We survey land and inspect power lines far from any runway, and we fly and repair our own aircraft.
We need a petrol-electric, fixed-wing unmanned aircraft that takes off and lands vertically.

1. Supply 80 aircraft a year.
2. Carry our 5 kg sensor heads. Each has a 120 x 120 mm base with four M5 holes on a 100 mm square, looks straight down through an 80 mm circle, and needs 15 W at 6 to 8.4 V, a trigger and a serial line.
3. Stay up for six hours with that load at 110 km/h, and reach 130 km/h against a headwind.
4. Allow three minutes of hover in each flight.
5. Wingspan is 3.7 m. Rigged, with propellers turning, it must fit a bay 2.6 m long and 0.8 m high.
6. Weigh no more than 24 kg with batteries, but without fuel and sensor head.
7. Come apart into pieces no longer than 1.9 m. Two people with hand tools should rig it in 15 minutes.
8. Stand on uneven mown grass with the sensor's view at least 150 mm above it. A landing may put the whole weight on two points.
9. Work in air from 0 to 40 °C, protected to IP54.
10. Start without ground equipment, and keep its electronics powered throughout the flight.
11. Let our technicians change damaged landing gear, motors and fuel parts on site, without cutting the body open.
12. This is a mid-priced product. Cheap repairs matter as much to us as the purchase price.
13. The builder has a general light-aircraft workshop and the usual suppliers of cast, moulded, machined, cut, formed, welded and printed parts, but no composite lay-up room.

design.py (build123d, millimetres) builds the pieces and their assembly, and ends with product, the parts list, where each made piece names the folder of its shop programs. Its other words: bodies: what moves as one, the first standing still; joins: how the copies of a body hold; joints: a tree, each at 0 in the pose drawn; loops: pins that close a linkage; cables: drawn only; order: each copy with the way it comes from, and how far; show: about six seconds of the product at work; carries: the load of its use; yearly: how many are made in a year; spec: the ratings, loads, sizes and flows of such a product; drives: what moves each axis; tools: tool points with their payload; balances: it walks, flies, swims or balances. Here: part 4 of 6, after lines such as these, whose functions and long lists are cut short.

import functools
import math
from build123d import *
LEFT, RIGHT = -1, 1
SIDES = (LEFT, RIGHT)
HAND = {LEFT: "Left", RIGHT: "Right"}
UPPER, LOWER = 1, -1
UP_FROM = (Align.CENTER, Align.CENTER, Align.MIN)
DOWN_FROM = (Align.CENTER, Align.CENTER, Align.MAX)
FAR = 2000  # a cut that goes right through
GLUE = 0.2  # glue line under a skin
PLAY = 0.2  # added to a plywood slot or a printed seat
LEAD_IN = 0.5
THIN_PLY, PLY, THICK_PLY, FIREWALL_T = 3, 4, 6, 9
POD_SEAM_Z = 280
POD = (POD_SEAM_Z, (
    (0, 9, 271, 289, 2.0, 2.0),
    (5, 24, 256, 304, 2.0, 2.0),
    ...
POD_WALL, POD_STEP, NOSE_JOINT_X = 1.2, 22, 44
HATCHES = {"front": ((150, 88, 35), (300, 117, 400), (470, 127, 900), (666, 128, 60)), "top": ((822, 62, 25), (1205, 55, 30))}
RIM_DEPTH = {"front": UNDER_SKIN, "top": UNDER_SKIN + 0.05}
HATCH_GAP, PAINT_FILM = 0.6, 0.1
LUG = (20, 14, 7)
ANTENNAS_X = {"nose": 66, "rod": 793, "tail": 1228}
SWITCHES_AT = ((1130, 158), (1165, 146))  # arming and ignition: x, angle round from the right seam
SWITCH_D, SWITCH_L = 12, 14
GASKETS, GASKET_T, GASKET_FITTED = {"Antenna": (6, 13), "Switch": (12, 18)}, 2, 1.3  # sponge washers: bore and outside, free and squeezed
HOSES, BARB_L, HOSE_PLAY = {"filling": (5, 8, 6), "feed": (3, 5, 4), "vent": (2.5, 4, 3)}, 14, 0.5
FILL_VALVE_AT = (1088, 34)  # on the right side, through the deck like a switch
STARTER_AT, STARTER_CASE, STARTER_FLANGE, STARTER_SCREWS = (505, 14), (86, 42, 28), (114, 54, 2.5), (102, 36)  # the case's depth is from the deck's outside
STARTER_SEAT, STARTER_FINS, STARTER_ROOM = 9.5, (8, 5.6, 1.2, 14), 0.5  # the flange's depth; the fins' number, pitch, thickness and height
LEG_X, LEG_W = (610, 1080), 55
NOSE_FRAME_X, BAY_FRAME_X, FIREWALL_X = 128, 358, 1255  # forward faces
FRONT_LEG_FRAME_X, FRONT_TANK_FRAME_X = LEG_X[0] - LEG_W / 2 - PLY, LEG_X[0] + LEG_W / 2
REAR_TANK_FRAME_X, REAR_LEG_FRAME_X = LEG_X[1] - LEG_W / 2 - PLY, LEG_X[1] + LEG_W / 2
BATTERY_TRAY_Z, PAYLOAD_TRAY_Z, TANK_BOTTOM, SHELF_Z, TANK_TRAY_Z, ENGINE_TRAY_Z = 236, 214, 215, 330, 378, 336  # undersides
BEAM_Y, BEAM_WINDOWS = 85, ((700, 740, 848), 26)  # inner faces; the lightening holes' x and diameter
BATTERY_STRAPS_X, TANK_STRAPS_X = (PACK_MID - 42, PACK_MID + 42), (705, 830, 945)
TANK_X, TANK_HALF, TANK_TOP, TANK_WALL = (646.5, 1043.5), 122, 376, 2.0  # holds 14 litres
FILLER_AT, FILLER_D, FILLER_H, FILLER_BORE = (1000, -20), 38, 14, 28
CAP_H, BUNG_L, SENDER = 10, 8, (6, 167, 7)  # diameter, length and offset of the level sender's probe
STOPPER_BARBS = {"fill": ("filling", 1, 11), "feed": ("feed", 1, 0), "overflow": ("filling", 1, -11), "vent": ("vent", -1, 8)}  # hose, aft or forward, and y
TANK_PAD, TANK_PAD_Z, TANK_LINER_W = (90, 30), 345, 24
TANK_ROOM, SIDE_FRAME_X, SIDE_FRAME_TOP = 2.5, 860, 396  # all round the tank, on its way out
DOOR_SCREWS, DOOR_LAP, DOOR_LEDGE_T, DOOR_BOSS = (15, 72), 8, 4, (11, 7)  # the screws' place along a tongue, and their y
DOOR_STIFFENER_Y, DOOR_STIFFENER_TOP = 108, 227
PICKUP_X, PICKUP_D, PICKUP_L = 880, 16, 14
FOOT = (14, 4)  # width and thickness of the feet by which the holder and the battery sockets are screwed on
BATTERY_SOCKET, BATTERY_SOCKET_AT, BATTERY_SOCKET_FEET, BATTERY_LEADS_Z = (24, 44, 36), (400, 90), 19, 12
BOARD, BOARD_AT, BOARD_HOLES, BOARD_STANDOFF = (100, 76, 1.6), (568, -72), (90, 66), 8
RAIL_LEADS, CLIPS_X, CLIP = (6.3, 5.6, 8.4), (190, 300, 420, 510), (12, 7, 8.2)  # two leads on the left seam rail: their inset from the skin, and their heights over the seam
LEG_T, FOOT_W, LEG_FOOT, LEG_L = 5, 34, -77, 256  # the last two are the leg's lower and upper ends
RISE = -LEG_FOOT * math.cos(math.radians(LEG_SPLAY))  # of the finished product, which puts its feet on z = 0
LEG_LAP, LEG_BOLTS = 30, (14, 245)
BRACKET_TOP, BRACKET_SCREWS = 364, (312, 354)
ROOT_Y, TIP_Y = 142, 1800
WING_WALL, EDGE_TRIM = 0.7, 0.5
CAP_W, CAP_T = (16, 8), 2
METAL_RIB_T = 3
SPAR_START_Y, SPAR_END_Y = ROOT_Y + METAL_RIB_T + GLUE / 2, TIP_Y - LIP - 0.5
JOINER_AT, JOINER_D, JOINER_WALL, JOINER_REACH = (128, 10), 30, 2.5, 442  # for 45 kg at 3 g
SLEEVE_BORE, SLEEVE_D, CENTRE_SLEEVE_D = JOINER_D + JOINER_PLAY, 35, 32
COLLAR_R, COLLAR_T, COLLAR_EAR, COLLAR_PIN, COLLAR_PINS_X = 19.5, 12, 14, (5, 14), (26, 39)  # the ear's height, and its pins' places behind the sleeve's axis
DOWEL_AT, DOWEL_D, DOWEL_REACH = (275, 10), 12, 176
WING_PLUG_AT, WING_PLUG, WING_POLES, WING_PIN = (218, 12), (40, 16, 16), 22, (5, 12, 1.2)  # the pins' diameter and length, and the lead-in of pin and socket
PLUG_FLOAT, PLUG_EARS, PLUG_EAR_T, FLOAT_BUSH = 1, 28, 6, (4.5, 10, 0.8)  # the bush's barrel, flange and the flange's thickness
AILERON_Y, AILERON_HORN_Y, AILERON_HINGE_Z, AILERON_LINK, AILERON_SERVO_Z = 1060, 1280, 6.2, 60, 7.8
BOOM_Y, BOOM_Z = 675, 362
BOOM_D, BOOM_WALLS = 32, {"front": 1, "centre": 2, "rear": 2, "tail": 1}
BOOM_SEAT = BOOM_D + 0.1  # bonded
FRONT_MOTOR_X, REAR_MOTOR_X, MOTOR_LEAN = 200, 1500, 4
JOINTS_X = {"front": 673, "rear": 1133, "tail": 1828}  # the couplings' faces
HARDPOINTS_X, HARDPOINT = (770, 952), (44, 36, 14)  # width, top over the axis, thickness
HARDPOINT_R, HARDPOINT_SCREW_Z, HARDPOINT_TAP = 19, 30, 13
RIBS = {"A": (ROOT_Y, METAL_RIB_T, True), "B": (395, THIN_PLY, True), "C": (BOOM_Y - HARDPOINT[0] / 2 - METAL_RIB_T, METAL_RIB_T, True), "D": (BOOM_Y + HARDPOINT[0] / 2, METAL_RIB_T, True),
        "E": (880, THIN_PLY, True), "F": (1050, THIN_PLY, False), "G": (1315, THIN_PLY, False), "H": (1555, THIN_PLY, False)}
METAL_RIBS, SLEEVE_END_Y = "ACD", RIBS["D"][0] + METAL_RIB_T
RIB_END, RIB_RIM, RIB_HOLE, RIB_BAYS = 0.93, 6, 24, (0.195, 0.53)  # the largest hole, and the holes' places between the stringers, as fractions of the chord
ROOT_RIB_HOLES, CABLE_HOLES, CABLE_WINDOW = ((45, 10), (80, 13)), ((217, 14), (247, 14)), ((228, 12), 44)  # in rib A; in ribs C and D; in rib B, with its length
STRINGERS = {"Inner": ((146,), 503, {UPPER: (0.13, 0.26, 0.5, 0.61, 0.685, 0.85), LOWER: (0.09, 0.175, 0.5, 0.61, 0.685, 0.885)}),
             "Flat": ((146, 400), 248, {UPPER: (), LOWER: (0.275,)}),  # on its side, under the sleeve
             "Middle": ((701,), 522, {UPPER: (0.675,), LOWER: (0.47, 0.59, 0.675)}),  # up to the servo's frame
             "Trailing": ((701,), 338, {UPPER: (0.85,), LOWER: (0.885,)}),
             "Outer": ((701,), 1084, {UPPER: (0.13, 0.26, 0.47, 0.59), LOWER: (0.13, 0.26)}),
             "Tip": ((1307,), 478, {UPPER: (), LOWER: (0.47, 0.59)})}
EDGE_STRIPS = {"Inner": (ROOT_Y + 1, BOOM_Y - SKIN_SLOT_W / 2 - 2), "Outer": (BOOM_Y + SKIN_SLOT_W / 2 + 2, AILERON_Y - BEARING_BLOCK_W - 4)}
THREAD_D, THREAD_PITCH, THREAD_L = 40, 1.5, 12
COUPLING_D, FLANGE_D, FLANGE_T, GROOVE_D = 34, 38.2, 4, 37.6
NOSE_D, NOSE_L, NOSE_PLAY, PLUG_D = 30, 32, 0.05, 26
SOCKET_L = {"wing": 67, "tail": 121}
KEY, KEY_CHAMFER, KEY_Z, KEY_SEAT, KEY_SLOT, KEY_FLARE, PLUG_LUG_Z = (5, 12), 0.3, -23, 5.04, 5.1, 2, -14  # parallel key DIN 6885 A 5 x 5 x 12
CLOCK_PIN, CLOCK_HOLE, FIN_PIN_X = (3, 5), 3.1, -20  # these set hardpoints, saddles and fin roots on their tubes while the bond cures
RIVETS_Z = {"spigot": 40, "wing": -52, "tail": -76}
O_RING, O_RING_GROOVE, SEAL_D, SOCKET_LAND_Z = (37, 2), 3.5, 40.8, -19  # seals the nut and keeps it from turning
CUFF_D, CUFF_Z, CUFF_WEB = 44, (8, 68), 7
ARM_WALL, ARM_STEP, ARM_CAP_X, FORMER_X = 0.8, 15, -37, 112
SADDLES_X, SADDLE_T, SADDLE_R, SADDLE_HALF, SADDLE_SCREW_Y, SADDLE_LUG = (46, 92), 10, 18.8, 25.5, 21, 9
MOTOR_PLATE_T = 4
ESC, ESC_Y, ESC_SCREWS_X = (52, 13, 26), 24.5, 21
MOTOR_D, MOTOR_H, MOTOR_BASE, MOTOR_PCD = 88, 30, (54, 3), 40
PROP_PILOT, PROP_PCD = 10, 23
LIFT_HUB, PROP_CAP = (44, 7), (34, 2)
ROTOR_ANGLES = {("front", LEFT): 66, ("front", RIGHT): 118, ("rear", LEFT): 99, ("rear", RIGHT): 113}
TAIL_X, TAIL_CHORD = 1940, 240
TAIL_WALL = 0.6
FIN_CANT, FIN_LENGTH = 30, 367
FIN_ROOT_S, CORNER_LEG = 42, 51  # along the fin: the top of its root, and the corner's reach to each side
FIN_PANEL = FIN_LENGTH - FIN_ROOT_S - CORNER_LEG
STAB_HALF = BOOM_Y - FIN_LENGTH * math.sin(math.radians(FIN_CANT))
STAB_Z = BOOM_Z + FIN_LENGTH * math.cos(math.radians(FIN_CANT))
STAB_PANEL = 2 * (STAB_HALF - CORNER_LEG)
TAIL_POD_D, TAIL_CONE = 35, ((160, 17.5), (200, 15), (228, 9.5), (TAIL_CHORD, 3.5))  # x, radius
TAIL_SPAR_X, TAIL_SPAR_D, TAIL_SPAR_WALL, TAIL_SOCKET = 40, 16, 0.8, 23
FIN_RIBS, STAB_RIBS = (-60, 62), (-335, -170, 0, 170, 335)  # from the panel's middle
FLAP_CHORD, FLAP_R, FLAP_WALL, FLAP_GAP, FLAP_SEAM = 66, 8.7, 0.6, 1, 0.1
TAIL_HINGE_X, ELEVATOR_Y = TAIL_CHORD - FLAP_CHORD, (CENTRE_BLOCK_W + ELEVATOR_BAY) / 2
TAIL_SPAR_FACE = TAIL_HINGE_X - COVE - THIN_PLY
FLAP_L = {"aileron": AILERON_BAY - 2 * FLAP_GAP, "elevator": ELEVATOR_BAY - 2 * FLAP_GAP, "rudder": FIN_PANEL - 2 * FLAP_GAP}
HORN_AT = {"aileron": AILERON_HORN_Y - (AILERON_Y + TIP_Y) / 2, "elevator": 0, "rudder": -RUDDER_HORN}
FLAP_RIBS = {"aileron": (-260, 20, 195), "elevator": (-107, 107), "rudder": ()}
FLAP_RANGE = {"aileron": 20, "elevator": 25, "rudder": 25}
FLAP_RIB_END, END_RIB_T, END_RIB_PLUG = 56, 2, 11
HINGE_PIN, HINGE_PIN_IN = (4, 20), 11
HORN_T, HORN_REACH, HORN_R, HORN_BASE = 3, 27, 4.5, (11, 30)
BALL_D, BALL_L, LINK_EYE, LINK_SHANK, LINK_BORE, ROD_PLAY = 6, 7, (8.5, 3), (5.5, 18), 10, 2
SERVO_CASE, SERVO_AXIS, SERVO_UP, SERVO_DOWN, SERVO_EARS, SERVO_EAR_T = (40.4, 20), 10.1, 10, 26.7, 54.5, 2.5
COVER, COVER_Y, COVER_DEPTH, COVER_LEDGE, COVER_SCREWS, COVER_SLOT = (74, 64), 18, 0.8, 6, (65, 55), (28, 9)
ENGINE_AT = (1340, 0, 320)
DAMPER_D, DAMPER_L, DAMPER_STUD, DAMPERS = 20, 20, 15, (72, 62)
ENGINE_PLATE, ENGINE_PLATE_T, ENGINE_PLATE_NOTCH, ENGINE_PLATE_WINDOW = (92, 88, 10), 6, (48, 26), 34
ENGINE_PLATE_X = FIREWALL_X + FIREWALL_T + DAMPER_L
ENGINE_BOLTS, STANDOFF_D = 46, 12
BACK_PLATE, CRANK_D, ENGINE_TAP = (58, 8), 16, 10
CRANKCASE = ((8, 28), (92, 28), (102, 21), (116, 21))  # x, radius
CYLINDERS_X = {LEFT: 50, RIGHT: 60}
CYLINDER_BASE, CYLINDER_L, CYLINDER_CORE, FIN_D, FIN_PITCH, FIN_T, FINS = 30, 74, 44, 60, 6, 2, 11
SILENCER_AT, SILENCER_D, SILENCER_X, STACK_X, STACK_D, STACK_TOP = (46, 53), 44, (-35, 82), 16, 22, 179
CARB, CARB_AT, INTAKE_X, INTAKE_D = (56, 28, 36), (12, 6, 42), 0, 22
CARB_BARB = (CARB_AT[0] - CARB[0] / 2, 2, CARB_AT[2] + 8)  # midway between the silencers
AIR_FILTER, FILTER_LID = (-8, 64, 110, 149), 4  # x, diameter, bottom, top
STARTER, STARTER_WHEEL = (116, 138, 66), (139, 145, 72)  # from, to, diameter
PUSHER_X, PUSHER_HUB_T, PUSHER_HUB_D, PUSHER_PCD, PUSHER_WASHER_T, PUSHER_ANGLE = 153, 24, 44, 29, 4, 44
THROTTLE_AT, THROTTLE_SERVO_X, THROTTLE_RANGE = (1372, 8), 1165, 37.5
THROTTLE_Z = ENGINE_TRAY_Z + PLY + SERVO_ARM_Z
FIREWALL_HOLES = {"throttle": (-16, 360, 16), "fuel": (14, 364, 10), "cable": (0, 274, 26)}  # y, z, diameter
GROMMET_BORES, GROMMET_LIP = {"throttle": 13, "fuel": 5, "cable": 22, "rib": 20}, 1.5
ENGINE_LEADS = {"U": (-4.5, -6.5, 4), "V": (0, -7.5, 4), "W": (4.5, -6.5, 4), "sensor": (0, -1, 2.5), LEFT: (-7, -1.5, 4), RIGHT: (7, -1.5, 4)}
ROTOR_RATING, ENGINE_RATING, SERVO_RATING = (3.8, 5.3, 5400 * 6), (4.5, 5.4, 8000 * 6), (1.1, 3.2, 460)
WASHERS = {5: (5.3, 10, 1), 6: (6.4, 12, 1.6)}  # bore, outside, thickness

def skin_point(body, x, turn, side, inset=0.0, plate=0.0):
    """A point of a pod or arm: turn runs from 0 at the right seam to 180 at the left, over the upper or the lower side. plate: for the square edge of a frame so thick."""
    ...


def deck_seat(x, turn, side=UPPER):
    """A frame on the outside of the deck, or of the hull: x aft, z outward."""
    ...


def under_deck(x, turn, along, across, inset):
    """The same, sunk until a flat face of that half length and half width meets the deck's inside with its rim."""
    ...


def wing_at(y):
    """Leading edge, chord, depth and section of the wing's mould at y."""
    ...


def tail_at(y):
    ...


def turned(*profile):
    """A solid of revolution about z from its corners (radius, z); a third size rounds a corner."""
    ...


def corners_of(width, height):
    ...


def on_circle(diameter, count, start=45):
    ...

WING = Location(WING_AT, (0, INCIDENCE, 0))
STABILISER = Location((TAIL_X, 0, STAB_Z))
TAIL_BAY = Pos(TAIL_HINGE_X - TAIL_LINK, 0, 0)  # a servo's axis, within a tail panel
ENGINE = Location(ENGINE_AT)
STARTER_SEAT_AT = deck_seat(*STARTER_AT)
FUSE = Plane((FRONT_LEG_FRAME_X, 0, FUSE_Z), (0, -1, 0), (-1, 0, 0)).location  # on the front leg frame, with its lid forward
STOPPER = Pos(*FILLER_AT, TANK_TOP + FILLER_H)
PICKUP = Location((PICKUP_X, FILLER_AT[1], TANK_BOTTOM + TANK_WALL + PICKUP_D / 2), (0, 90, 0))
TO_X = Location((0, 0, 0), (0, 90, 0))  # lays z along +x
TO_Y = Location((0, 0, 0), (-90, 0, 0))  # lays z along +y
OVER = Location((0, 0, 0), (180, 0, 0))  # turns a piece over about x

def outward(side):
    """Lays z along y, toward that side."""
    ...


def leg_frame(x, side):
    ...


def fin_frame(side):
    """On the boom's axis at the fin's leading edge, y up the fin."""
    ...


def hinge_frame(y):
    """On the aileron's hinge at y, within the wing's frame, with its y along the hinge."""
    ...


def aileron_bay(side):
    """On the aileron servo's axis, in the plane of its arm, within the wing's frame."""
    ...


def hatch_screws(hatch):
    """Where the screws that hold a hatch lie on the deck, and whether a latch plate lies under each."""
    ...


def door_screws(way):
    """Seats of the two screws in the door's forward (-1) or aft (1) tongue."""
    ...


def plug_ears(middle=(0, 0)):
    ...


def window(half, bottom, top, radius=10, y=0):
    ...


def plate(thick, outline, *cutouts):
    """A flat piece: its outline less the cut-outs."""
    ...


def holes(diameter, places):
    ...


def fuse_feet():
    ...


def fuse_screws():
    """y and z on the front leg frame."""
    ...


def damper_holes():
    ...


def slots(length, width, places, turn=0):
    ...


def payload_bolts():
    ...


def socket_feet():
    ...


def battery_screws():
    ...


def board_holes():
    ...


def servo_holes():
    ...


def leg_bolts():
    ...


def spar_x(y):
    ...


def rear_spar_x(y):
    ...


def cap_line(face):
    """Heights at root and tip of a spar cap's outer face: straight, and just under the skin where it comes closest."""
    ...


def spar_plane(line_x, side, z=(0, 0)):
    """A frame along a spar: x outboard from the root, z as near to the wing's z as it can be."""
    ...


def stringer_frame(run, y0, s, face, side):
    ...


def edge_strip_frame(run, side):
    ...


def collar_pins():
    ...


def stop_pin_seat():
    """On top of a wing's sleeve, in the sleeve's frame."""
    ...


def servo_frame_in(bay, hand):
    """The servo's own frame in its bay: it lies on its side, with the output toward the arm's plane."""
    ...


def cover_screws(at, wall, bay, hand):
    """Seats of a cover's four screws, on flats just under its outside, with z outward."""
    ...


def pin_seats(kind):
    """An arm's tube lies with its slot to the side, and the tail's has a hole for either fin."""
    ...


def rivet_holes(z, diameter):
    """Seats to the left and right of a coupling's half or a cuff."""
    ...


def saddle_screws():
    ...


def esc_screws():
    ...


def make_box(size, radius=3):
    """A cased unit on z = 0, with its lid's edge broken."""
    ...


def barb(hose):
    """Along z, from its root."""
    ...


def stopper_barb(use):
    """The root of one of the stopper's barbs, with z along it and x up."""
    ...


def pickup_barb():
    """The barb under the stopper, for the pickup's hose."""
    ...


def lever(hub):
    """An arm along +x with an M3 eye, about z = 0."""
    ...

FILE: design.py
def make_link_housing():
    """Its shank lies along +x."""
    with BuildPart() as housing:
        Cylinder(LINK_EYE[0] / 2, LINK_EYE[1])
        add(TO_X * turned((0, 3.5), (1.4, 3.5), (LINK_SHANK[0] / 2, 7), (LINK_SHANK[0] / 2, LINK_SHANK[1]), (1.5, LINK_SHANK[1]), (1.5, LINK_SHANK[1] - LINK_BORE), (0, LINK_SHANK[1] - LINK_BORE)))
        Sphere(BALL_D / 2 + 0.02, mode=Mode.SUBTRACT)
    return housing.part


def make_damper():
    r = DAMPER_D / 2
    half = [(0, -DAMPER_STUD), (2.5, -DAMPER_STUD), (3, LEAD_IN - DAMPER_STUD), (3, 0), (r, 0), (r, 2)]
    return turned(*half, (r - 1, DAMPER_L / 2), *[(radius, DAMPER_L - z) for radius, z in half[::-1]])


def make_grommet(use):
    """Lines a hole of the firewall, along z from its forward face. Its membrane is pierced for the leads, or slit for the sway of the throttle's rod."""
    hole_y, hole_z, _ = FIREWALL_HOLES["throttle"]
    rod, sway = 3 + PLAY, HORN_REACH * (1 - math.cos(math.radians(THROTTLE_RANGE)))
    slit = slots(rod + sway, rod, [(hole_z - THROTTLE_Z - (HORN_T + BALL_L) / 2, THROTTLE_AT[1] - HORN_REACH + sway / 2 - hole_y)], 90)
    pierced = {"cable": [holes(d, [(-z, y)]) for y, z, d in ENGINE_LEADS.values()], "throttle": [slit]}
    bore, neck = GROMMET_BORES[use] / 2, FIREWALL_HOLES[use][2] / 2
    lip, front, back = neck + GROMMET_LIP, -GROMMET_LIP, FIREWALL_T + GROMMET_LIP
    with BuildPart() as grommet:
        add(turned((bore, front), (neck, front), (lip, front / 2), (lip, 0), (neck, 0), (neck, FIREWALL_T), (lip, FIREWALL_T), (lip, back), (bore, back)))
        if use in pierced:
            add(Pos(0, 0, FIREWALL_T) * plate(GROMMET_LIP, holes(2 * bore, [(0, 0)]), *pierced[use]))
    return grommet.part


def make_rib_grommet():
    """Lines a cable hole of a metal rib, along z from the rib's face."""
    neck, lip, bore = RIB_HOLE / 2, RIB_HOLE / 2 + GROMMET_LIP, GROMMET_BORES["rib"] / 2
    front, back = -GROMMET_LIP, METAL_RIB_T + GROMMET_LIP
    return turned((bore, front), (neck, front), (lip, front / 2), (lip, 0), (neck, 0), (neck, METAL_RIB_T), (lip, METAL_RIB_T), (lip, back), (bore, back))


def make_crankcase():
    side, thick = BACK_PLATE
    with BuildPart() as case:
        add(TO_X * turned((0, 0), (CRANKCASE[0][1], 0), *[(r, x) for x, r in CRANKCASE], (0, CRANKCASE[-1][0])))
        extrude(Plane.YZ * window(side / 2, -side / 2, side / 2, 6), amount=thick + 4)
        for way, x in CYLINDERS_X.items():
            with Locations(Pos(x, 0, 0) * outward(way)):
                Cylinder(CYLINDER_CORE / 2 + 2, CYLINDER_BASE, align=UP_FROM)
        with Locations(*[Pos(0, y, z) * TO_X for y, z in corners_of(ENGINE_BOLTS, ENGINE_BOLTS)]):
            Cylinder(5 / 2, ENGINE_TAP + 2, align=UP_FROM, mode=Mode.SUBTRACT)
        with Locations(Pos(CRANKCASE[0][0] + 8, 0, 0) * TO_X):
            Cylinder(CRANK_D / 2 + 0.05, FAR, align=UP_FROM, mode=Mode.SUBTRACT)
    return case.part


def make_cylinder():
    """Along z from its foot, with the cooling fins."""
    profile = [(0, 0), (CYLINDER_CORE / 2, 0)]
    for k in range(FINS):
        z = CYLINDER_L - (FINS - 1 - k) * FIN_PITCH - FIN_T - 4
        profile += [(CYLINDER_CORE / 2, z), (FIN_D / 2, z), (FIN_D / 2, z + FIN_T), (CYLINDER_CORE / 2, z + FIN_T)]
    with BuildPart() as cylinder:
        add(turned(*profile, (0, CYLINDER_L - 4)))
        with BuildSketch(Plane.XY.offset(CYLINDER_L - 4)):
            with GridLocations(0, FIN_PITCH + 1, 1, 8):
                Rectangle(FIN_D, FIN_T)
            Circle(FIN_D / 2 - 1, mode=Mode.INTERSECT)
            Circle(9)
        extrude(amount=8)
    return cylinder.part


def make_plug_cap():
    with BuildPart() as cap:
        add(turned((0, 0), (7, 0), (7, 22), (5, 24), (0, 24)))
        with Locations(Pos(0, 0, 16) * TO_X):
            Cylinder(4.5, 20, align=DOWN_FROM)
    return cap.part


def make_silencer(side):
    """The can, its neck down to the cylinder, and the upright stack."""
    (y, z), r, (x0, x1) = SILENCER_AT, SILENCER_D / 2, SILENCER_X
    with BuildPart() as silencer:
        add(Pos(0, side * y, z) * TO_X * turned((0, x0), (r - 6, x0), (r, x0 + 5), (r, x1 - 5), (r - 6, x1), (0, x1)))
        with Locations((STACK_X, side * y, z)):
            Cylinder(STACK_D / 2, STACK_TOP - z, align=UP_FROM)
        with Locations((STACK_X, side * y, z + r)):
            Cylinder(STACK_D / 2 - 1, STACK_TOP, align=UP_FROM, mode=Mode.SUBTRACT)
        with Locations((CYLINDERS_X[side], side * y, FIN_D / 2)):
            Box(34, 20, z - FIN_D / 2, align=UP_FROM)
    return silencer.part


def carburettor_barb():
    return Pos(*CARB_BARB) * Rot(0, -90, 0)


def make_carburettor():
    x, y, z = CARB_AT
    filter_x, _, filter_z, _ = AIR_FILTER
    with BuildPart() as carb:
        add(Pos(x, y, z) * make_box(CARB))
        add(carburettor_barb() * barb("feed"))
        with Locations((INTAKE_X + 6, y, BACK_PLATE[0] / 2)):
            Box(10, INTAKE_D, z - BACK_PLATE[0] / 2, align=UP_FROM)
        loft([Pos(INTAKE_X, y, z + CARB[2] - 2) * holes(INTAKE_D, [(0, 0)]).face(), Pos(filter_x, 0, filter_z) * holes(INTAKE_D + 10, [(0, 0)]).face()])
        with Locations((THROTTLE_AT[0] - ENGINE_AT[0], THROTTLE_AT[1], z)):
            Cylinder(2.55, 12, align=UP_FROM, mode=Mode.SUBTRACT)
    return carb.part


def make_throttle_lever():
    with BuildPart() as arm:
        add(lever(9))
        Cylinder(2.5, ENGINE_AT[2] + CARB_AT[2] + 12 - THROTTLE_Z, align=UP_FROM)
    return arm.part


def make_filter_gauze():
    _, diameter, bottom, top = AIR_FILTER
    with BuildPart() as gauze:
        with BuildSketch(Plane.XY.offset(bottom + FILTER_LID)):
            Polygon(*[((diameter / 2 - 1 - 3 * (k % 2)) * math.cos(k * math.pi / 20), (diameter / 2 - 1 - 3 * (k % 2)) * math.sin(k * math.pi / 20)) for k in range(40)], align=None)
        extrude(amount=top - bottom - 2 * FILTER_LID)
    return gauze.part


def make_filter_lid():
    r = AIR_FILTER[1] / 2
    return turned((0, 0), (r, 0), (r, FILTER_LID - 1), (r - 1, FILTER_LID), (0, FILTER_LID))


def make_starter():
    x0, x1, diameter = STARTER
    return turned((CRANK_D / 2 + 1, x0), (diameter / 2 - 3, x0), (diameter / 2, x0 + 3), (diameter / 2, x1), (CRANK_D / 2 + 1, x1))


def make_crankshaft():
    """With the starter's wheel and the propeller hub, along z."""
    x0, x1, diameter = STARTER_WHEEL
    end, pilot = PUSHER_X + PUSHER_HUB_T + 2, PROP_PILOT / 2 - 0.02
    with BuildPart() as shaft:
        add(turned((0, CRANKCASE[0][0] + 8), (CRANK_D / 2, CRANKCASE[0][0] + 8), (CRANK_D / 2, x0), (diameter / 2, x0), (diameter / 2, x1), (PUSHER_HUB_D / 2, x1), (PUSHER_HUB_D / 2, PUSHER_X), (pilot, PUSHER_X), (pilot, end), (0, end)))
        with Locations(*[(x, y, x0) for x, y in on_circle(diameter - 15, 8, 0)]):
            Cylinder(5, x1 - x0, align=UP_FROM, mode=Mode.SUBTRACT)
        with Locations(*[(x, y, PUSHER_X) for x, y in on_circle(PUSHER_PCD, 4)]):
            Cylinder(5 / 2, ENGINE_TAP + 3, align=DOWN_FROM, mode=Mode.SUBTRACT)
    return shaft.part


# ======================================================================== Where each copy lies, what holds it, and the order of assembly

PLACES, BODIES, JOINS, JOINTS, LOOPS, DRIVES = {}, {"airframe": []}, [], [], [], []
FORE, AFT, UP, DOWN = (-1, 0, 0), (1, 0, 0), (0, 0, 1), (0, 0, -1)
HERE = Location()
UPRIGHT = Plane.XZ.location  # stands a flat piece up, along x
ACROSS = Plane.YZ.location  # stands it up across x


def numbers(vector):
    return [round(float(value), 6) for value in vector]


def raised(point):
    """A point of the aircraft as it stands on the ground."""
    return numbers(Vector(point) + Vector(0, 0, RISE))


def heading(frame, way):
    """A direction within a frame, in the aircraft's axes."""
    return numbers((frame * Pos(*way)).position - frame.position)


def join(copy, others, how="glue"):
    """Glue is epoxy, or contact adhesive on rubber, felt, foam and straps. Machine screws without a lock nut go in with threadlocker, which isn't listed"""
    JOINS.extend([copy, other, how] for other in others)


def place(piece, where=HERE, on=(), body=None):
    """Adds a copy, glued on others, and gives its name."""
    PLACES.setdefault(piece, []).append(where)
    copy = f"{piece}-{len(PLACES[piece])}"
    if body:
        BODIES.setdefault(body, []).append(copy)
    join(copy, on)
    return copy


def put(copies, way=None, travel=60, frame=HERE):
    step = {"put": [copies] if isinstance(copies, str) else list(copies)}
    return {**step, "from": heading(frame, way), "travel": travel} if way else step


def thread_in(copies, *moves, frame=HERE):
    """A step of several straight moves, from the place outward."""
    return {**put(copies), "path": [heading(frame, move) for move in moves]}


def group(name, steps):
    return {"group": name, "steps": steps}


def fasten(piece, seats, travel=30, body=None, past=None):
    """Screws, washers or nuts, each from its own +z. past: the y at which they are lowered into the open pod."""
    if past is None:
        return [put(place(piece, seat, body=body), UP, travel, seat) for seat in seats]
    return [thread_in(place(piece, seat), heading(seat, (0, 0, travel)), (0, past - seat.position.Y, 0), (0, 0, 200)) for seat in seats]


def hinge(body, on, frame, axis, limit=None):
    joint = {"name": body, "type": "hinge", "on": on, "moves": body, "at": raised(frame.position), "axis": heading(frame, axis)}
    JOINTS.append({**joint, "range": [-limit, limit]} if limit else joint)


def drive(joint, by, ratings):
    DRIVES.append({"joint": joint, "by": by, **dict(zip(("rated", "peak", "speed"), ratings))})


def servo(name, seat, turn, limit):
    """A servo on its ears' seat, with its arm turned so far from +x."""
    pair = [place("Servo case", seat), place("Servo output", seat * Rot(0, 0, turn), body=f"{name} servo")]
    hinge(f"{name} servo", "airframe", seat, UP, limit)
    drive(f"{name} servo", pair, SERVO_RATING)
    return pair


def servo_screws(seat):
    return fasten("Tapping screw 2.9x9.5", [seat * Pos(x, y, SERVO_EAR_T) for x, y in servo_holes()], 15)


def pushrod(name, kind, eyes, normal, way, seals=()):
    """The rod from a servo's arm to a horn or lever. It lies beside their two eyes, along the normal, and is offered up from way."""
    normal = Vector(normal)
    start, end = (eye + normal * (HORN_T + BALL_L) / 2 for eye in eyes)
    ends = [Plane(start, end - start, normal).location, Plane(end, start - end, normal).location]
    rod = place(f"{kind} rod", ends[0] * Pos(LINK_SHANK[1] - LINK_BORE + ROD_PLAY, 0, 0) * TO_X * OVER, body=f"{name} rod")
    steps, screws = [put(rod), *[put(seal, way, 100) for seal in seals]], []
    for at, body in zip(ends, (f"{name} servo", name)):
        link = "Steel link" if body == "throttle" else "Link"  # next to a silencer
        steps += [put(place("Nut M3", at * Pos(LINK_SHANK[1], 0, 0) * TO_X, body=f"{name} rod"), FORE, 20, at),  # locks the link at its length
                  put([place(f"{link} housing", at, body=f"{name} rod"), place(f"{link} ball", at, body=body)], FORE, 20, at)]
        screws += fasten("Button screw M3x10", [at * Pos(0, 0, BALL_L / 2)], 12, body)
    hinge(f"{name} rod", f"{name} servo", ends[0], UP, 2 * THROTTLE_RANGE)
    LOOPS.append({"between": [f"{name} rod", name], "at": raised(end), "axis": numbers(normal)})
    return [group(f"{name} link", steps), put(f"@{name} link", way, 40), *screws]


def flap(name, kind, side, frame, lugs=()):
    """A control surface on its hinge's frame, as a group. lugs: the fixed hinges that are threaded on its tube."""
    title, half, rake = kind.capitalize(), FLAP_L[kind] / 2, (-0.66, 0, -0.75)
    spar = place(f"{title} tube", frame * Pos(0, END_RIB_T - half, 0) * TO_Y, body=name)
    ribs = [place("Flap rib", frame * Pos(0, side * y + THIN_PLY / 2, 0) * UPRIGHT, [spar], name) for y in FLAP_RIBS[kind]]
    ribs.append(place("Horn", frame * Pos(0, side * HORN_AT[kind] + HORN_T / 2, 0) * UPRIGHT, [spar], name))
    steps = [put(spar), *[put(lug, (0, 1, 0), half + 20, frame) for lug in lugs], put(ribs, AFT, 30, frame)]
    for way in SIDES:
        end = frame * Pos(0, way * half, 0) * outward(way)
        ribs.append(place("Flap end", end, [spar], name))
        steps += [put(ribs[-1], UP, 30, end), put(place("Hinge pin", end * Pos(0, 0, -HINGE_PIN_IN), ribs[-1:], name), UP, 30, end)]
    slotted = f"{title} horn skin" if kind == "elevator" else f"{HAND[side]} {kind} horn skin"
    lower = place(slotted, frame * OVER, [spar, *ribs], name)
    steps += [put(lower, rake, 70, frame), put(place(f"{title} skin", frame, [spar, *ribs, lower], name), UP, 30, frame)]
    hinge(name, "airframe", frame, (0, 1, 0), FLAP_RANGE[kind] + 1)
    return group(name, steps)


def servo_bay(name, kind, side, panel_at, shape, bay, hand, cover, flap_frame, droop=0.0):
    """A servo on its cover, screwed into a panel, and its rod to the surface. shape: the panel's sections and wall."""
    seat = panel_at * servo_frame_in(bay, hand)
    steps = [put(cover), put(servo(name, seat, -hand * (90 + droop), FLAP_RANGE[kind]), UP, 60, panel_at), *servo_screws(seat)]
    eyes = [(at * Pos(0, 0, -HORN_REACH)).position for at in (panel_at * bay * Rot(0, droop, 0), flap_frame * Pos(0, side * HORN_AT[kind], 0))]
    return [group(f"{name} bay", steps), put(f"@{name} bay", DOWN, 60, panel_at), *fasten("Tapping screw 2.2x6.5", [panel_at * at for at in cover_screws(*shape, bay, hand)], 15),
            *pushrod(name, "Aileron" if kind == "aileron" else "Tail", eyes, heading(flap_frame, (0, -hand, 0)), heading(panel_at, DOWN))]


def coupling(kind, side):
    """On a coupling's face, with z toward its spigot and x down."""
    return Location((JOINTS_X[kind], side * BOOM_Y, BOOM_Z), (0, 0, 180 * (kind == "front"))) * TO_X


def rivets(piece, at, z, diameter):
    """The two rivets through a coupling's half and its tube."""
    return fasten(piece, [at * seat for seat in rivet_holes(z, diameter)], 20)


def clocking_pin(seat, radius, piece, boom):
    """The pin in a tube's hole, flush with a piece whose outside has that radius."""
    return put(place("Clocking pin", seat * Pos(0, 0, radius - BOOM_D / 2 - CLOCK_PIN[1]), [piece, boom]), UP, 15, seat)


def socket_on(boom, kind, side):
    """A coupling's socket with its key, O-ring and contacts, bonded and riveted on a tube: its copy and the steps."""
    at, end = coupling(kind, side), "tail" if kind == "tail" else "wing"
    socket = place(f"{end.capitalize()} socket", at, [boom])
    key = place("Coupling key", at * Pos(PLUG_D / 2 + PLAY / 2, 0, KEY_Z) * Rot(0, 90, 0), [socket])
    ring = place("O-ring", at * Pos(0, 0, -THREAD_L - O_RING_GROOVE / 2))
    return socket, [put(socket, UP, SOCKET_L["tail"], at), *rivets("Socket rivet", at, RIVETS_Z[end], COUPLING_D),
                    put(place("Boom connector", at * Pos(0, 0, -NOSE_L - LEAD_IN), [socket]), UP, 50, at), put(key, AFT, 15, at), put(ring, UP, 20, at)]


def spigot_on(boom, kind, side):
    """A coupling's spigot with its plug and nut, and the tube that is bonded in it: its copy and the steps."""
    at = coupling(kind, side)
    spigot = place("Spigot", at, [boom])
    return spigot, [put(spigot), put(place("Boom plug", at * Pos(0, 0, -NOSE_L), [spigot]), DOWN, 30, at),
                    put(place("Tail nut" if kind == "tail" else "Wing nut ring", at), UP, 120, at), put(boom, UP, 70, at)]


def arm_frame(arm, side):
    """On a lift motor's axis at the boom's centre: x toward the wing, z along the thrust."""
    return Location((FRONT_MOTOR_X if arm == "front" else REAR_MOTOR_X, side * BOOM_Y, BOOM_Z), (-side * MOTOR_LEAN, 0, 180 * (arm == "rear")))


def lift_arm(arm, side):
    """An arm with its motor, as a group; and the steps that fit its propeller."""
    at, title, name = arm_frame(arm, side), arm.capitalize(), f"{arm} {HAND[side].lower()} rotor"
    lean = side * (1 if arm == "front" else -1)
    level = at * Rot(lean * MOTOR_LEAN, 0, 0) * TO_Y  # the tube, with its slot toward the speed controller
    boom = place(f"{title} arm tube", level)
    spigot, steps = spigot_on(boom, arm, side)
    cuff = place("Cuff", coupling(arm, side), [spigot, boom])
    former = place("Arm former", at * Pos(FORMER_X, 0, 0) * ACROSS, [boom])
    saddles = [place("Saddle", at * Pos(x, 0, 0) * Rot(0, 0, 90 - 90 * lean) * Pos(-SADDLE_T / 2, 0, 0) * ACROSS, [boom]) for x in SADDLES_X]
    steps += [put(cuff, FORE, 800, at), *rivets(f"{title} cuff rivet", coupling(arm, side), RIVETS_Z["spigot"], CUFF_D), put(former, FORE, 450, at), put(saddles, DOWN, 50, at),
              *[clocking_pin(level * seat, SADDLE_R, saddle, boom) for seat, saddle in zip(pin_seats(arm), saddles)],
              {**put(place(f"{title} arm edging", level, [boom])), "in_place": "wound"}]  # a strip, laid round the slot
    if arm == "rear":
        steps += socket_on(boom, "tail", side)[1]
    shells = [place(f"{title} arm {word} shell", at, [cuff, former] + [boom] * (arm == "rear")) for word in ("lower", "upper")]
    steps.append(put(shells[0], DOWN, 50, at))
    if arm == "front":
        steps.append(put(place("Arm cap", at, shells), UP, 50, at))
    steps.append(put(shells[1], UP, 50, at))

    under = at * Pos(0, 0, BOOM_SEAT / 2)
    top = under * Pos(0, 0, MOTOR_PLATE_T)
    rotor = top * Rot(0, 0, ROTOR_ANGLES[arm, side])
    motor = [place("Motor base", top), place("Motor windings", top), place("Motor bell", rotor, body=name)]
    unit = [put(place("Motor plate", under)), put(place("Speed controller", under * Pos(0, ESC_Y, 0)), DOWN, 20, at),
            *fasten("Button screw M3x8", [top * Pos(x, y, 0) for x, y in esc_screws()]), put(motor, UP, 20, at),
            *fasten("Button screw M4x10", [under * Pos(x, y, 0) * OVER for x, y in on_circle(MOTOR_PCD, 4)], 40)]
    steps += [group(f"{name} unit", unit), put(f"@{name} unit", UP, 60, at), *fasten("Button screw M4x12", [top * Pos(x, y, 0) for x, y in saddle_screws()], 50)]
    clockwise = (arm == "front") == (side == LEFT)
    hinge(name, "airframe", top, DOWN if clockwise else UP)
    drive(name, motor[1:], ROTOR_RATING)
    hub = rotor * Pos(0, 0, MOTOR_H + LIFT_HUB[1])
    propeller = [put(place("Clockwise propeller" if clockwise else "Anticlockwise propeller", hub * Pos(0, 0, -LIFT_HUB[1] / 2), body=name), UP, 40, at),
                 put(place("Propeller cap", hub, body=name), UP, 20, at), *fasten("Button screw M4x16", [hub * Pos(x, y, PROP_CAP[1]) for x, y in on_circle(PROP_PCD, 4)], body=name)]
    return group(f"{arm} {HAND[side].lower()} arm", steps), propeller


def aileron_droop():
    """How far an aileron is turned down at neutral, so that its trailing edge continues the wing's."""
    return math.degrees(math.asin(AILERON_HINGE_Z / FLAP_CHORD))


def metal_rib(key, rib, side):
    """A metal rib with its collar, and with its grommets or with the lock block and the floating plug, as a group; and the collar."""
    y, thick, _ = RIBS[key]
    toward = -1 if key == "D" else 1  # the collars of C and D lie between them
    face = WING * Pos(0, side * (y + thick * (toward > 0)), 0)
    at = face * Pos(JOINER_AT[0], 0, JOINER_AT[1]) * outward(side * toward)
    collar = place("Sleeve collar", at, [rib])
    pins = [place("Collar pin", at * Pos(*hole, (COLLAR_T - thick - COLLAR_PIN[1]) / 2), [rib, collar]) for hole in collar_pins()]
    steps = [put(rib), put(collar, UP, 20, at), put(pins, UP, 20, at)]
    if key == "A":
        block = WING * Pos(DOWEL_AT[0], side * SPAR_START_Y, DOWEL_AT[1]) * outward(side) * Rot(0, 0, 90 - 90 * side)
        plug = WING * Pos(WING_PLUG_AT[0], side * ROOT_Y, WING_PLUG_AT[1]) * outward(side)
        ears = [plug * Pos(x, 0, thick) * OVER for x, _ in plug_ears()]
        steps += [put(place("Lock block", block, [rib]), UP, 20, at), put(place("Wing plug", plug), UP, 30, plug), *fasten("Float bush", ears, 20),
                  *fasten("Button screw M3x8", [ear * Pos(0, 0, thick + PLAY + FLOAT_BUSH[2]) for ear in ears])]
    else:
        lined = CABLE_HOLES if key == "C" else CABLE_HOLES[1:]
        steps.append(put([place("Rib grommet", WING * Pos(x, side * y, z) * outward(side)) for x, z in lined], UP, 20, at))
    return group(f"{HAND[side].lower()} rib {key}", steps), collar


def stringers(face, side, ribs):
    """The stringers under one skin, each bonded in the ribs that it crosses: their copies and the steps."""
    copies, steps = [], []
    for run, (starts, length, places) in STRINGERS.items():
        for y0, s in [(y0, s) for y0 in starts for s in places[face]]:
            at = WING * stringer_frame(run, y0, s, face, side)
            copies.append(place(f"{run} stringer", at, [rib for key, rib in ribs.items() if y0 < RIBS[key][0] < y0 + length]))
            steps.append(put(copies[-1], (0, -side, 0), 40, at) if face == UPPER else put(copies[-1], UP, 40, WING))
    return copies, steps


def wing(side):
    """One wing with the middle of its boom, as a group."""
    hand, out, name = HAND[side], (0, side, 0), f"{HAND[side].lower()} aileron"
    lower = place(f"{hand} lower wing skin", WING)
    cap = place("Spar cap", WING * spar_plane(spar_x, side, cap_line(LOWER)), [lower])
    web = place("Spar web", WING * spar_plane(spar_x, side) * Pos(0, THIN_PLY / 2, 0) * UPRIGHT, [cap])
    rear = place("Rear spar", WING * spar_plane(rear_spar_x, side) * Pos(0, THIN_PLY / 2, 0) * UPRIGHT, [lower])
    frame = place(f"{hand} wing servo frame", WING, [lower])
    ribs = {key: place(f"Rib {key}", WING * Pos(0, side * y + thick * (side == RIGHT), 0) * UPRIGHT, [lower, web, rear]) for key, (y, thick, _) in RIBS.items()}
    built, collars = zip(*[metal_rib(key, ribs[key], side) for key in METAL_RIBS])
    join(collars[0], [web])
    on_joiner = WING * Pos(JOINER_AT[0], side * ROOT_Y, JOINER_AT[1]) * outward(side) * Rot(0, 0, 90 - 90 * side)
    sleeve = place("Wing sleeve", on_joiner, [*collars, *[ribs[key] for key in "ABCD"]])
    low_stringers, low_steps = stringers(LOWER, side, ribs)
    join(lower, low_stringers)
    steps = [put(lower), *[put(copy, UP, 70, WING) for copy in (cap, web, [rear, frame])], *low_steps, put([rib for key, rib in ribs.items() if key not in METAL_RIBS], UP, 70, WING),
             *built, *[put("@" + rib["group"], UP, 70, WING) for rib in built[1:]], put("@" + built[0]["group"], (0, -side, 0), 40), put(sleeve, DOWN, SLEEVE_END_Y, on_joiner),
             put(place("Stop pin", on_joiner * stop_pin_seat() * Pos(0, 0, -SLEEVE_D), [sleeve]), UP, 50, WING)]

    axis = Pos(0, side * BOOM_Y, BOOM_Z)
    boom = place("Centre tube", axis)
    blocks = [place("Hardpoint", axis * Pos(x - HARDPOINT[2] / 2, 0, 0) * ACROSS, [boom]) for x in HARDPOINTS_X]
    middle = [put(boom), *[put(block, way, 200) for block, way in zip(blocks, (FORE, AFT))],
              *[clocking_pin(axis * seat, HARDPOINT_R, block, boom) for seat, block in zip(pin_seats("centre"), blocks)],
              *socket_on(boom, "front", side)[1], *socket_on(boom, "rear", side)[1], {**put(place("Centre edging", axis, [boom])), "in_place": "wound"}]  # laid round the slot
    cheeks = [axis * Pos(x, way * (HARDPOINT[0] / 2 + METAL_RIB_T), HARDPOINT_SCREW_Z) * outward(way) for x in HARDPOINTS_X for way in SIDES]
    steps += [group(f"{hand.lower()} centre boom", middle), put(f"@{hand.lower()} centre boom", DOWN, 90), *fasten("Washer M5", cheeks, 10),
              *fasten("Button screw M5x16", [at * Pos(0, 0, WASHERS[5][2]) for at in cheeks])]

    top_cap = place("Spar cap", WING * spar_plane(spar_x, side, [z - CAP_T for z in cap_line(UPPER)]), [web])
    block = place(f"{hand} bearing block", WING, [lower, rear])
    edges = [place(f"{hand} wing nose tape", WING, [lower]), *[place(f"{run} edge strip", WING * edge_strip_frame(run, side), [lower]) for run in EDGE_STRIPS]]
    top_stringers, top_steps = stringers(UPPER, side, ribs)
    upper = place(f"{hand} upper wing skin", WING, [top_cap, rear, block, *edges, *top_stringers, *ribs.values()])
    steps += [put([top_cap, block, *edges], UP, 50, WING), *top_steps, put(upper, UP, 80, WING),
              put(place(f"{hand} boom fairing", HERE, [lower]), DOWN, 80)]

    level = WING * hinge_frame(side * (AILERON_Y + TIP_Y) / 2)
    on_hinge = level * Rot(0, aileron_droop(), 0)
    steps += [flap(name, "aileron", side, on_hinge, [place("Middle hinge", level, [rear])]), thread_in(f"@{name}", (0, side * 12, 0), (100, 0, 0), frame=on_hinge),
              put(place(f"{hand} wing tip", WING, [lower, upper]), out, 30, on_hinge),
              *servo_bay(name, "aileron", side, WING, (wing_at, WING_WALL), aileron_bay(side), -side, place(f"{hand} wing servo cover", WING), on_hinge, aileron_droop())]
    return group(f"{hand.lower()} wing", steps)

def tail_panel(name, kind, at, skins, rib_places, bays):
    """A fin or the stabiliser between its printed ends, with the linkage on the -z side: the group, and the spar and skins that are bonded to those ends."""
    title, half = ("Fin", FIN_PANEL / 2) if kind == "fin" else ("Stabiliser", STAB_PANEL / 2)
    spar = place(f"{title} spar", at * Pos(TAIL_SPAR_X, LEAD_IN - TAIL_SOCKET - half, 0) * TO_Y)
    ribs = [place("Tail rib", at * Pos(0, y + THIN_PLY / 2, 0) * UPRIGHT, [spar]) for y in rib_places]
    rear = place(f"{title} rear spar", at * Pos(TAIL_SPAR_FACE, 0, 0) * ACROSS, ribs)
    tape = place(f"{title} nose tape", at)
    lower, upper = place(skins[0], at * OVER, [*ribs, rear, tape]), place(skins[1], at, [*ribs, rear, tape])
    frames = [place("Tail servo frame", at * Pos(0, y + (hand - 1) * COVER_Y, 0), [lower]) for y, hand in bays]
    steps = [put(spar), *[put(rib, (0, 1, 0), 2 * half + 60, at) for _, rib in sorted(zip(rib_places, ribs))], put(rear, AFT, 20, at),
             put(lower, DOWN, 40, at), put([*frames, tape], UP, 40, at)]
    if kind == "stab":
        block = place("Centre block", at, [rear])
        steps.append(put(block, UP, 40, at))
    return group(name, steps + [put(upper, UP, 40, at)]), [spar, lower, upper]


def tail_bay(name, kind, side, at, y, hand):
    """The servo, cover and rod of the tail surface whose middle lies at y = 0 of that frame."""
    link = at * Pos(0, y, 0)
    cover = place("Tail servo cover A" if hand > 0 else "Tail servo cover B", link)
    return servo_bay(name, kind, side, link, (tail_at, TAIL_WALL), TAIL_BAY, hand, cover, at * Pos(TAIL_HINGE_X, 0, 0))


def fin(side):
    """A tail boom with its fin, rudder and corner: the group, and the corner."""
    hand, foot = HAND[side].lower(), fin_frame(side)
    axis = Pos(0, side * BOOM_Y, BOOM_Z)
    boom = place("Tail tube", axis)
    steps = spigot_on(boom, "tail", side)[1] + rivets("Tail spigot rivet", coupling("tail", side), RIVETS_Z["spigot"], COUPLING_D)
    root = place("Fin root", foot, [boom])
    corner = place("Tail corner", Location((TAIL_X, side * STAB_HALF, STAB_Z), (-side * (90 - FIN_CANT) / 2, 0, 0)))
    at = foot * Pos(0, FIN_ROOT_S + FIN_PANEL / 2, 0) * (OVER if side == RIGHT else HERE)
    horn_y = side * HORN_AT["rudder"]
    built, bonded = tail_panel(f"{hand} fin panel", "fin", at, (f"{HAND[side]} inner fin skin", "Outer fin skin"), [-side * y for y in FIN_RIBS], [(horn_y, -side)])
    join(root, bonded)
    join(corner, bonded)
    steps += [put(root, AFT, 200), clocking_pin(axis * pin_seats("tail")[SIDES.index(side)], TAIL_POD_D / 2, root, boom), built, put(f"@{hand} fin panel", (0, 1, 0), 40, foot), flap(f"{hand} rudder", "rudder", side, at * Pos(TAIL_HINGE_X, 0, 0)),
              thread_in(f"@{hand} rudder", (0, 12, 0), (100, 0, 0), frame=foot), put(corner, (0, 1, 0), 40, foot), *tail_bay(f"{hand} rudder", "rudder", side, at, horn_y, -side)]
    return group(f"{hand} fin", steps), corner


def tail():
    built, bonded = tail_panel("stabiliser", "stab", STABILISER, ("Lower stabiliser skin", "Upper stabiliser skin"), STAB_RIBS, [(side * ELEVATOR_Y, side) for side in SIDES])
    steps = [built, put("@stabiliser")]
    for side in SIDES:
        name, at = f"{HAND[side].lower()} elevator", STABILISER * Pos(0, side * ELEVATOR_Y, 0)
        built, corner = fin(side)
        join(corner, bonded)
        steps += [flap(name, "elevator", side, at * Pos(TAIL_HINGE_X, 0, 0)), thread_in(f"@{name}", (0, side * 12, 0), (100, 0, 0)),
                  built, put("@" + built["group"], (0, side, 0), 60), *tail_bay(name, "elevator", side, at, 0, side)]
    return group("tail", steps)


def grommet(use):
    return place(f"{use.capitalize()} grommet", Pos(FIREWALL_X, *FIREWALL_HOLES[use][:2]) * TO_X)


def battery_socket(side):
    """Under a battery's socket, on the payload tray."""
    x, y = BATTERY_SOCKET_AT
    return Pos(x, side * y, PAYLOAD_TRAY_Z + PLY)


def screwed_unit(piece, at, feet):
    """A unit whose feet are screwed to tee nuts in the plywood under it."""
    return [put(place(piece, at), UP, 40, at), *fasten("Button screw M5x10", [at * Pos(x, y, FOOT[1]) for x, y in feet], 50)]


def on_rail(x, z):
    """In the line of the leads along the left seam rail, so high over the seam."""
    return skin_point(POD, x, 180, UPPER, RAIL_LEADS[0]) + Vector(0, 0, z)


def skeleton():
    """Frames, trays, beams and seam rails, with the fuse, the battery sockets and the throttle's servo, as a group; and the copies of frames, rails and beams."""
    def frame(piece, x, on):
        return place(piece, Pos(x, 0, 0) * ACROSS, on)

    tray = place("Tank tray", Pos(0, 0, TANK_TRAY_Z))
    liners = [place("Tank liner", Pos(sum(TANK_X) / 2, side * (BEAM_Y + THICK_PLY - TANK_LINER_W / 2), TANK_TOP), [tray]) for side in SIDES]
    front_tank, rear_tank = frame("Front tank frame", FRONT_TANK_FRAME_X, [tray]), frame("Rear tank frame", REAR_TANK_FRAME_X, [tray])
    pads = [place("Tank pad", Pos(x, 0, TANK_PAD_Z) * ACROSS, [on]) for x, on in ((FRONT_TANK_FRAME_X + PLY, front_tank), (TANK_X[1], rear_tank))]
    beams = [place("Wing beam", Pos(0, side * BEAM_Y + THICK_PLY * (side == RIGHT), 0) * UPRIGHT, [tray, front_tank, rear_tank]) for side in SIDES]
    side_frames = [place("Side frame", Location((SIDE_FRAME_X + THIN_PLY * (side == LEFT), 0, 0), (0, 0, 90 - 90 * side)) * ACROSS, [beam]) for side, beam in zip(SIDES, beams)]
    shelf = place("Power shelf", Pos(0, 0, SHELF_Z), [front_tank])
    front_leg = frame("Front leg frame", FRONT_LEG_FRAME_X, [shelf])
    fuse_nuts = [place("Tee nut M5", Pos(FRONT_LEG_FRAME_X + PLY, y, z) * TO_X, [front_leg]) for y, z in fuse_screws()]
    payload = place("Payload tray", Pos(0, 0, PAYLOAD_TRAY_Z), [front_leg])
    payload_nuts = [place("Tee nut M5", Pos(x, y, PAYLOAD_TRAY_Z) * OVER, [payload]) for x, y in payload_bolts() + battery_screws()]
    bay = frame("Bay frame", BAY_FRAME_X, [payload])
    battery = place("Battery tray", Pos(0, 0, BATTERY_TRAY_Z), [bay])
    nose = frame("Nose frame", NOSE_FRAME_X, [battery])
    rear_leg = frame("Rear leg frame", REAR_LEG_FRAME_X, [])
    engine_tray = place("Engine tray", Pos(0, 0, ENGINE_TRAY_Z), [rear_leg])
    firewall = frame("Firewall", FIREWALL_X, [engine_tray])
    engine_nuts = [place("Tee nut M6", Pos(FIREWALL_X, y, z) * TO_X * OVER, [firewall]) for y, z in damper_holes()]
    frames = [nose, bay, front_leg, front_tank, rear_tank, rear_leg, firewall]
    rails = [place("Seam rail", Pos(0, 0, POD_SEAM_Z) * (HERE if side == RIGHT else OVER) * Pos(0, 0, -THICK_PLY / 2), [*frames, beside]) for side, beside in zip(SIDES, side_frames)]
    clips = [place("Lead clip", Plane(on_rail(x, THICK_PLY / 2), on_rail(x + 1, 0) - on_rail(x - 1, 0), UP).location, rails[:1]) for x in CLIPS_X]
    posts = [Pos(x, y, SHELF_Z) for x, y in board_holes()]
    shelf_steps = [put(shelf), put([place("Board standoff", at * Pos(0, 0, THIN_PLY)) for at in posts], UP, 20), *fasten("Button screw M3x6", [at * OVER for at in posts])]
    fuse_steps = [put(front_leg), put(fuse_nuts, AFT, 10), *screwed_unit("Main fuse", FUSE, fuse_feet())]
    payload_steps = [put(payload), put(payload_nuts, DOWN, 10), *[step for side in SIDES for step in screwed_unit("Battery socket", battery_socket(side), socket_feet())]]
    seat = Pos(THROTTLE_SERVO_X, THROTTLE_AT[1], ENGINE_TRAY_Z + PLY)
    ears = [seat * Pos(x, y, 0) for x, y in servo_holes()]
    tray_steps = [put(engine_tray), put(servo("throttle", seat, -90, THROTTLE_RANGE), UP), *fasten("Button screw M3x12", [at * Pos(0, 0, SERVO_EAR_T) for at in ears]),
                  *[put(place("Lock nut M3", at * Pos(0, 0, -PLY) * OVER, [engine_tray]), DOWN, 10) for at in ears]]  # bonded, so that the servo comes out from above
    steps = [put(tray), put(liners, DOWN, 20), put(front_tank, FORE), put(rear_tank, AFT), put(pads, DOWN, 180), put(beams, UP, 80), *[put(copy, (0, side, 0)) for side, copy in zip(SIDES, side_frames)],
             group("shelf", shelf_steps), put("@shelf", FORE, 20), group("fuse frame", fuse_steps), put("@fuse frame", DOWN, 150), group("payload tray", payload_steps),
             *[put(copy, FORE) for copy in ("@payload tray", bay, battery, nose)], put(rails[0], (0, LEFT, 0), 150), put(clips, UP, 180), put(rear_leg, (0, RIGHT, 0), 300),
             group("throttle tray", tray_steps), put("@throttle tray", AFT, 200), put(firewall, AFT), put(engine_nuts, FORE, 15), put([grommet("fuel"), grommet("cable")], AFT, 20), put(rails[1], (0, RIGHT, 0), 150)]
    return group("skeleton", steps), frames + side_frames, rails, beams


def legs(frames):
    """The brackets are bonded and screwed between their pairs of frames before the deck goes on, and the legs go on after it."""
    brackets, screws, lower = [], [], []
    for x, pair in zip(LEG_X, (frames[2:4], frames[4:6])):
        for side in SIDES:
            at = leg_frame(x, side)
            brackets.append(put(place("Leg bracket", at, pair), (0, -1, 0), BRACKET_TOP - LEG_L + 2 * LEG_LAP, at))
            for way in (-1, 1):
                seats = [at * Pos(way * side * (LEG_W / 2 + PLY), y, LEG_T) * Rot(0, way * side * 90, 0) for y in BRACKET_SCREWS]
                screws += fasten("Button screw M4x12", seats, 90 if x + way * LEG_W < BOARD_AT[0] else 20, past=side * 95)
            bolts = [at * Pos(*hole, 0) for hole in leg_bolts()]
            lower += [put(place("Leg", at * Pos(0, 0, LEG_T)), (0, -1, 0), 50, at), *fasten("Button screw M5x20", [bolt * OVER for bolt in bolts]),
                      *fasten("Lock nut M5", [bolt * Pos(0, 0, 2 * LEG_T) for bolt in bolts], 15)]
    return brackets + screws, lower


def hose_clamp(hose, at, on):
    """A hose's end with its clamp, on the barb whose root is at that frame."""
    clamp = place(f"{hose.capitalize()} hose clamp", at)
    join(clamp, [on], "clamp")
    return put(clamp, UP, BARB_L + 2, at)


def engine():
    """The engine on its plate and dampers, with the throttle's rod; and the steps that fit the pusher."""
    shaft = ENGINE * TO_X * Rot(0, 0, 90 + PUSHER_ANGLE)
    throttle = Pos(*THROTTLE_AT, THROTTLE_Z) * Rot(0, 0, -90)
    filter_at = ENGINE * Pos(AIR_FILTER[0], 0, 0)
    parts = [place("Crankcase", ENGINE), place("Crankshaft", shaft, body="pusher"), place("Starter", ENGINE * TO_X), place("Carburettor", ENGINE), place("Throttle lever", throttle, body="throttle"),
             place("Filter gauze", filter_at), *[place("Filter lid", filter_at * Pos(0, 0, z)) for z in (AIR_FILTER[2], AIR_FILTER[3] - FILTER_LID)]]
    for side, x in CYLINDERS_X.items():
        foot = ENGINE * Pos(x, side * CYLINDER_BASE, 0) * outward(side)
        parts += [place("Cylinder", foot), place("Spark plug cap", foot * Pos(0, 0, CYLINDER_L + 4)), place(f"{HAND[side]} silencer", ENGINE)]
    hinge("pusher", "airframe", ENGINE, AFT)
    drive("pusher", parts[:2], ENGINE_RATING)
    hinge("throttle", "airframe", throttle, UP, THROTTLE_RANGE + 1)

    def across(x, places):
        return [Pos(x, y, ENGINE_AT[2] + z) * TO_X for y, z in places]

    feet, bolts, back = corners_of(*DAMPERS), corners_of(ENGINE_BOLTS, ENGINE_BOLTS), ENGINE_PLATE_X + ENGINE_PLATE_T
    unit = [put(place("Engine plate", Pos(ENGINE_PLATE_X, 0, ENGINE_AT[2]) * ACROSS)), put([place("Engine standoff", at) for at in across(back, bolts)], AFT), put(parts, AFT, 120),
            *fasten("Cap screw M5x65", [at * OVER for at in across(ENGINE_PLATE_X, bolts)], 80), hose_clamp("feed", ENGINE * carburettor_barb(), parts[3])]
    # Dampers and engine go on and come off from outside: the dampers screw into the firewall's tee nuts.
    dampers = put([place("Damper", at) for at in across(FIREWALL_X + FIREWALL_T, feet)], AFT, 30)
    nuts = [thread_in(place(piece, at), (DAMPER_STUD - ENGINE_PLATE_T - z + LEAD_IN, 0, 0), (0, math.copysign(40, at.position.Y), -20))
            for piece, z in (("Washer M6", 0), ("Lock nut M6", WASHERS[6][2])) for at in across(back + z, feet)]
    eyes = [Vector(x, THROTTLE_AT[1] - HORN_REACH, THROTTLE_Z) for x in (THROTTLE_SERVO_X, THROTTLE_AT[0])]
    steps = [dampers, group("engine", unit), put("@engine", AFT), *nuts, *pushrod("throttle", "Throttle", eyes, UP, FORE, [grommet("throttle")])]
    face = shaft * Pos(0, 0, PUSHER_X + PUSHER_HUB_T)
    pusher = [put(place("Pusher propeller", face * Pos(0, 0, -PUSHER_HUB_T / 2) * OVER, body="pusher"), AFT), put(place("Pusher washer", face, body="pusher"), AFT, 20),
              *fasten("Cap screw M5x40", [face * Pos(x, y, PUSHER_WASHER_T) for x, y in on_circle(PUSHER_PCD, 4)], 50, "pusher")]
    return steps, pusher


def insert_in(piece, seat):
    insert = place("Insert M4", seat)
    join(insert, [piece], "press")  # melted in with a hot tip
    return insert


def door_ledges(hull):
    """The steps that bond the belly door's two ledges, with their inserts, in the hull."""
    steps = []
    for way, end in ((-1, "Front"), (1, "Rear")):
        ledge = place(f"{end} door ledge", HERE, [hull])
        bosses = [seat * Pos(0, 0, -POD_WALL - GLUE / 2 - DOOR_BOSS[1]) * OVER for seat in door_screws(way)]
        steps += [put(ledge, UP, 100), *[put(insert_in(ledge, at), UP, 100, at) for at in bosses]]
    return steps


def fuel_system():
    """The tank goes into the finished pod from below, and comes out so: its straps hold it up against felt, and the belly door closes under it."""
    tank, cap = place("Fuel tank"), place("Tank stopper", STOPPER)
    join(cap, [tank], "press")  # a screw swells its rubber bung in the neck, and frees it for changing the pickup
    pickup, floor = place("Fuel pickup", PICKUP), TANK_BOTTOM + TANK_WALL
    join(pickup, [tank], "rests")
    through_neck = {**thread_in("@pickup", (FILLER_AT[0] - PICKUP_X + PICKUP_D / 2, 0, 10), (0, 0, 200)), "turn": {"at": raised((PICKUP_X, FILLER_AT[1], floor)), "axis": [0, -1, 0], "angle": 90}}
    fitted = [put(tank), group("pickup", [put(pickup), hose_clamp("feed", PICKUP * Pos(0, 0, PICKUP_L) * Rot(0, 0, 180), pickup)]), through_neck,
              group("stopper", [put(cap), hose_clamp("feed", STOPPER * pickup_barb(), cap), *[hose_clamp(hose, STOPPER * stopper_barb(use), cap) for use, (hose, _, _) in STOPPER_BARBS.items()]]),
              put("@stopper", UP, SENDER[1] + 20)]
    straps = [place("Tank strap", Pos(x, 0, 0) * ACROSS, ["Tank tray-1"]) for x in TANK_STRAPS_X]
    for copy in straps:
        join(copy, [tank], "tie")
    door = place("Belly door")
    stiffeners = [place("Door stiffener", Pos(0, side * DOOR_STIFFENER_Y + THIN_PLY * (side == RIGHT), 0) * UPRIGHT, [door]) for side in SIDES]
    return [group("tank", fitted), put("@tank", DOWN, 220), {**put(straps), "in_place": "tied"}, group("belly door", [put(door), put(stiffeners, UP, 40)]), put("@belly door", DOWN),
            *fasten("Button screw M4x8", [seat * Pos(0, 0, PAINT_FILM) for way in (-1, 1) for seat in door_screws(way)])]


def on_gasket(piece, use, seat):
    gasket = place(f"{use} gasket", seat * Pos(0, 0, (GASKET_FITTED - GASKET_T) / 2))
    return [put(gasket, UP, 10, seat), put(place(piece, seat * Pos(0, 0, GASKET_FITTED)), UP, 25, seat)]


def fill_barb():
    return deck_seat(*FILL_VALVE_AT) * Pos(0, 0, GASKET_FITTED - SWITCH_L) * OVER


def deck_group(on):
    """The deck with its rims, seals, antennas, switches, fill valve and the starter's controller."""
    deck = place("Deck", HERE, on)
    steps = [put(deck)]
    for hatch in HATCHES:
        rim = place(f"{hatch.capitalize()} hatch rim", HERE, [deck])
        steps += [put(rim, DOWN, 180), put(place(f"{hatch.capitalize()} hatch seal", HERE, [rim]), DOWN, 180)]
        for at, _ in hatch_screws(hatch):
            under = under_deck(*at, LUG[0] / 2, LUG[1] / 2, RIM_DEPTH[hatch] + POD_WALL + GLUE / 4)
            lug = place("Hatch lug", under, [rim])
            steps += [put(lug, DOWN, 20, under), put(insert_in(lug, under), DOWN, 20, under)]
    for kind, x in ANTENNAS_X.items():
        seat, grip = deck_seat(x, 90), POD_WALL + RIM_DEPTH["top"] * (kind == "rod")
        steps += [*on_gasket("Rod antenna" if kind == "rod" else "Satellite antenna", "Antenna", seat), *fasten("Thin nut M6", [under_deck(x, 90, 5.5, 5.5, grip) * OVER], 15)]
    for piece, at in zip(("Arming switch", "Ignition switch", "Fill valve"), (*SWITCHES_AT, FILL_VALVE_AT)):
        seat = deck_seat(*at)
        steps += [*on_gasket(piece, "Switch", seat), *fasten("Panel nut", [under_deck(*at, 7.8, 7.8, POD_WALL) * OVER], 2 * (SWITCH_L + BARB_L))]
    steps.append(hose_clamp("filling", fill_barb(), "Fill valve-1"))
    seat = STARTER_SEAT_AT * Pos(0, 0, -STARTER_SEAT)
    frame, corners = place("Starter frame", seat, [deck]), [seat * Pos(x, y, 0) * OVER for x, y in corners_of(*STARTER_SCREWS)]
    steps += [put(frame, DOWN, 80, seat), put([insert_in(frame, at) for at in corners], DOWN, 80, seat), put(place("Starter controller", STARTER_SEAT_AT), DOWN, 80, seat),
              *fasten("Button screw M4x8", [at * Pos(0, 0, STARTER_FLANGE[2]) for at in corners], 80)]
    return group("deck", steps)


def unit_on(piece, box, tray):
    """A cased unit on a tray."""
    return place(piece, Pos(*box[1]), [tray])
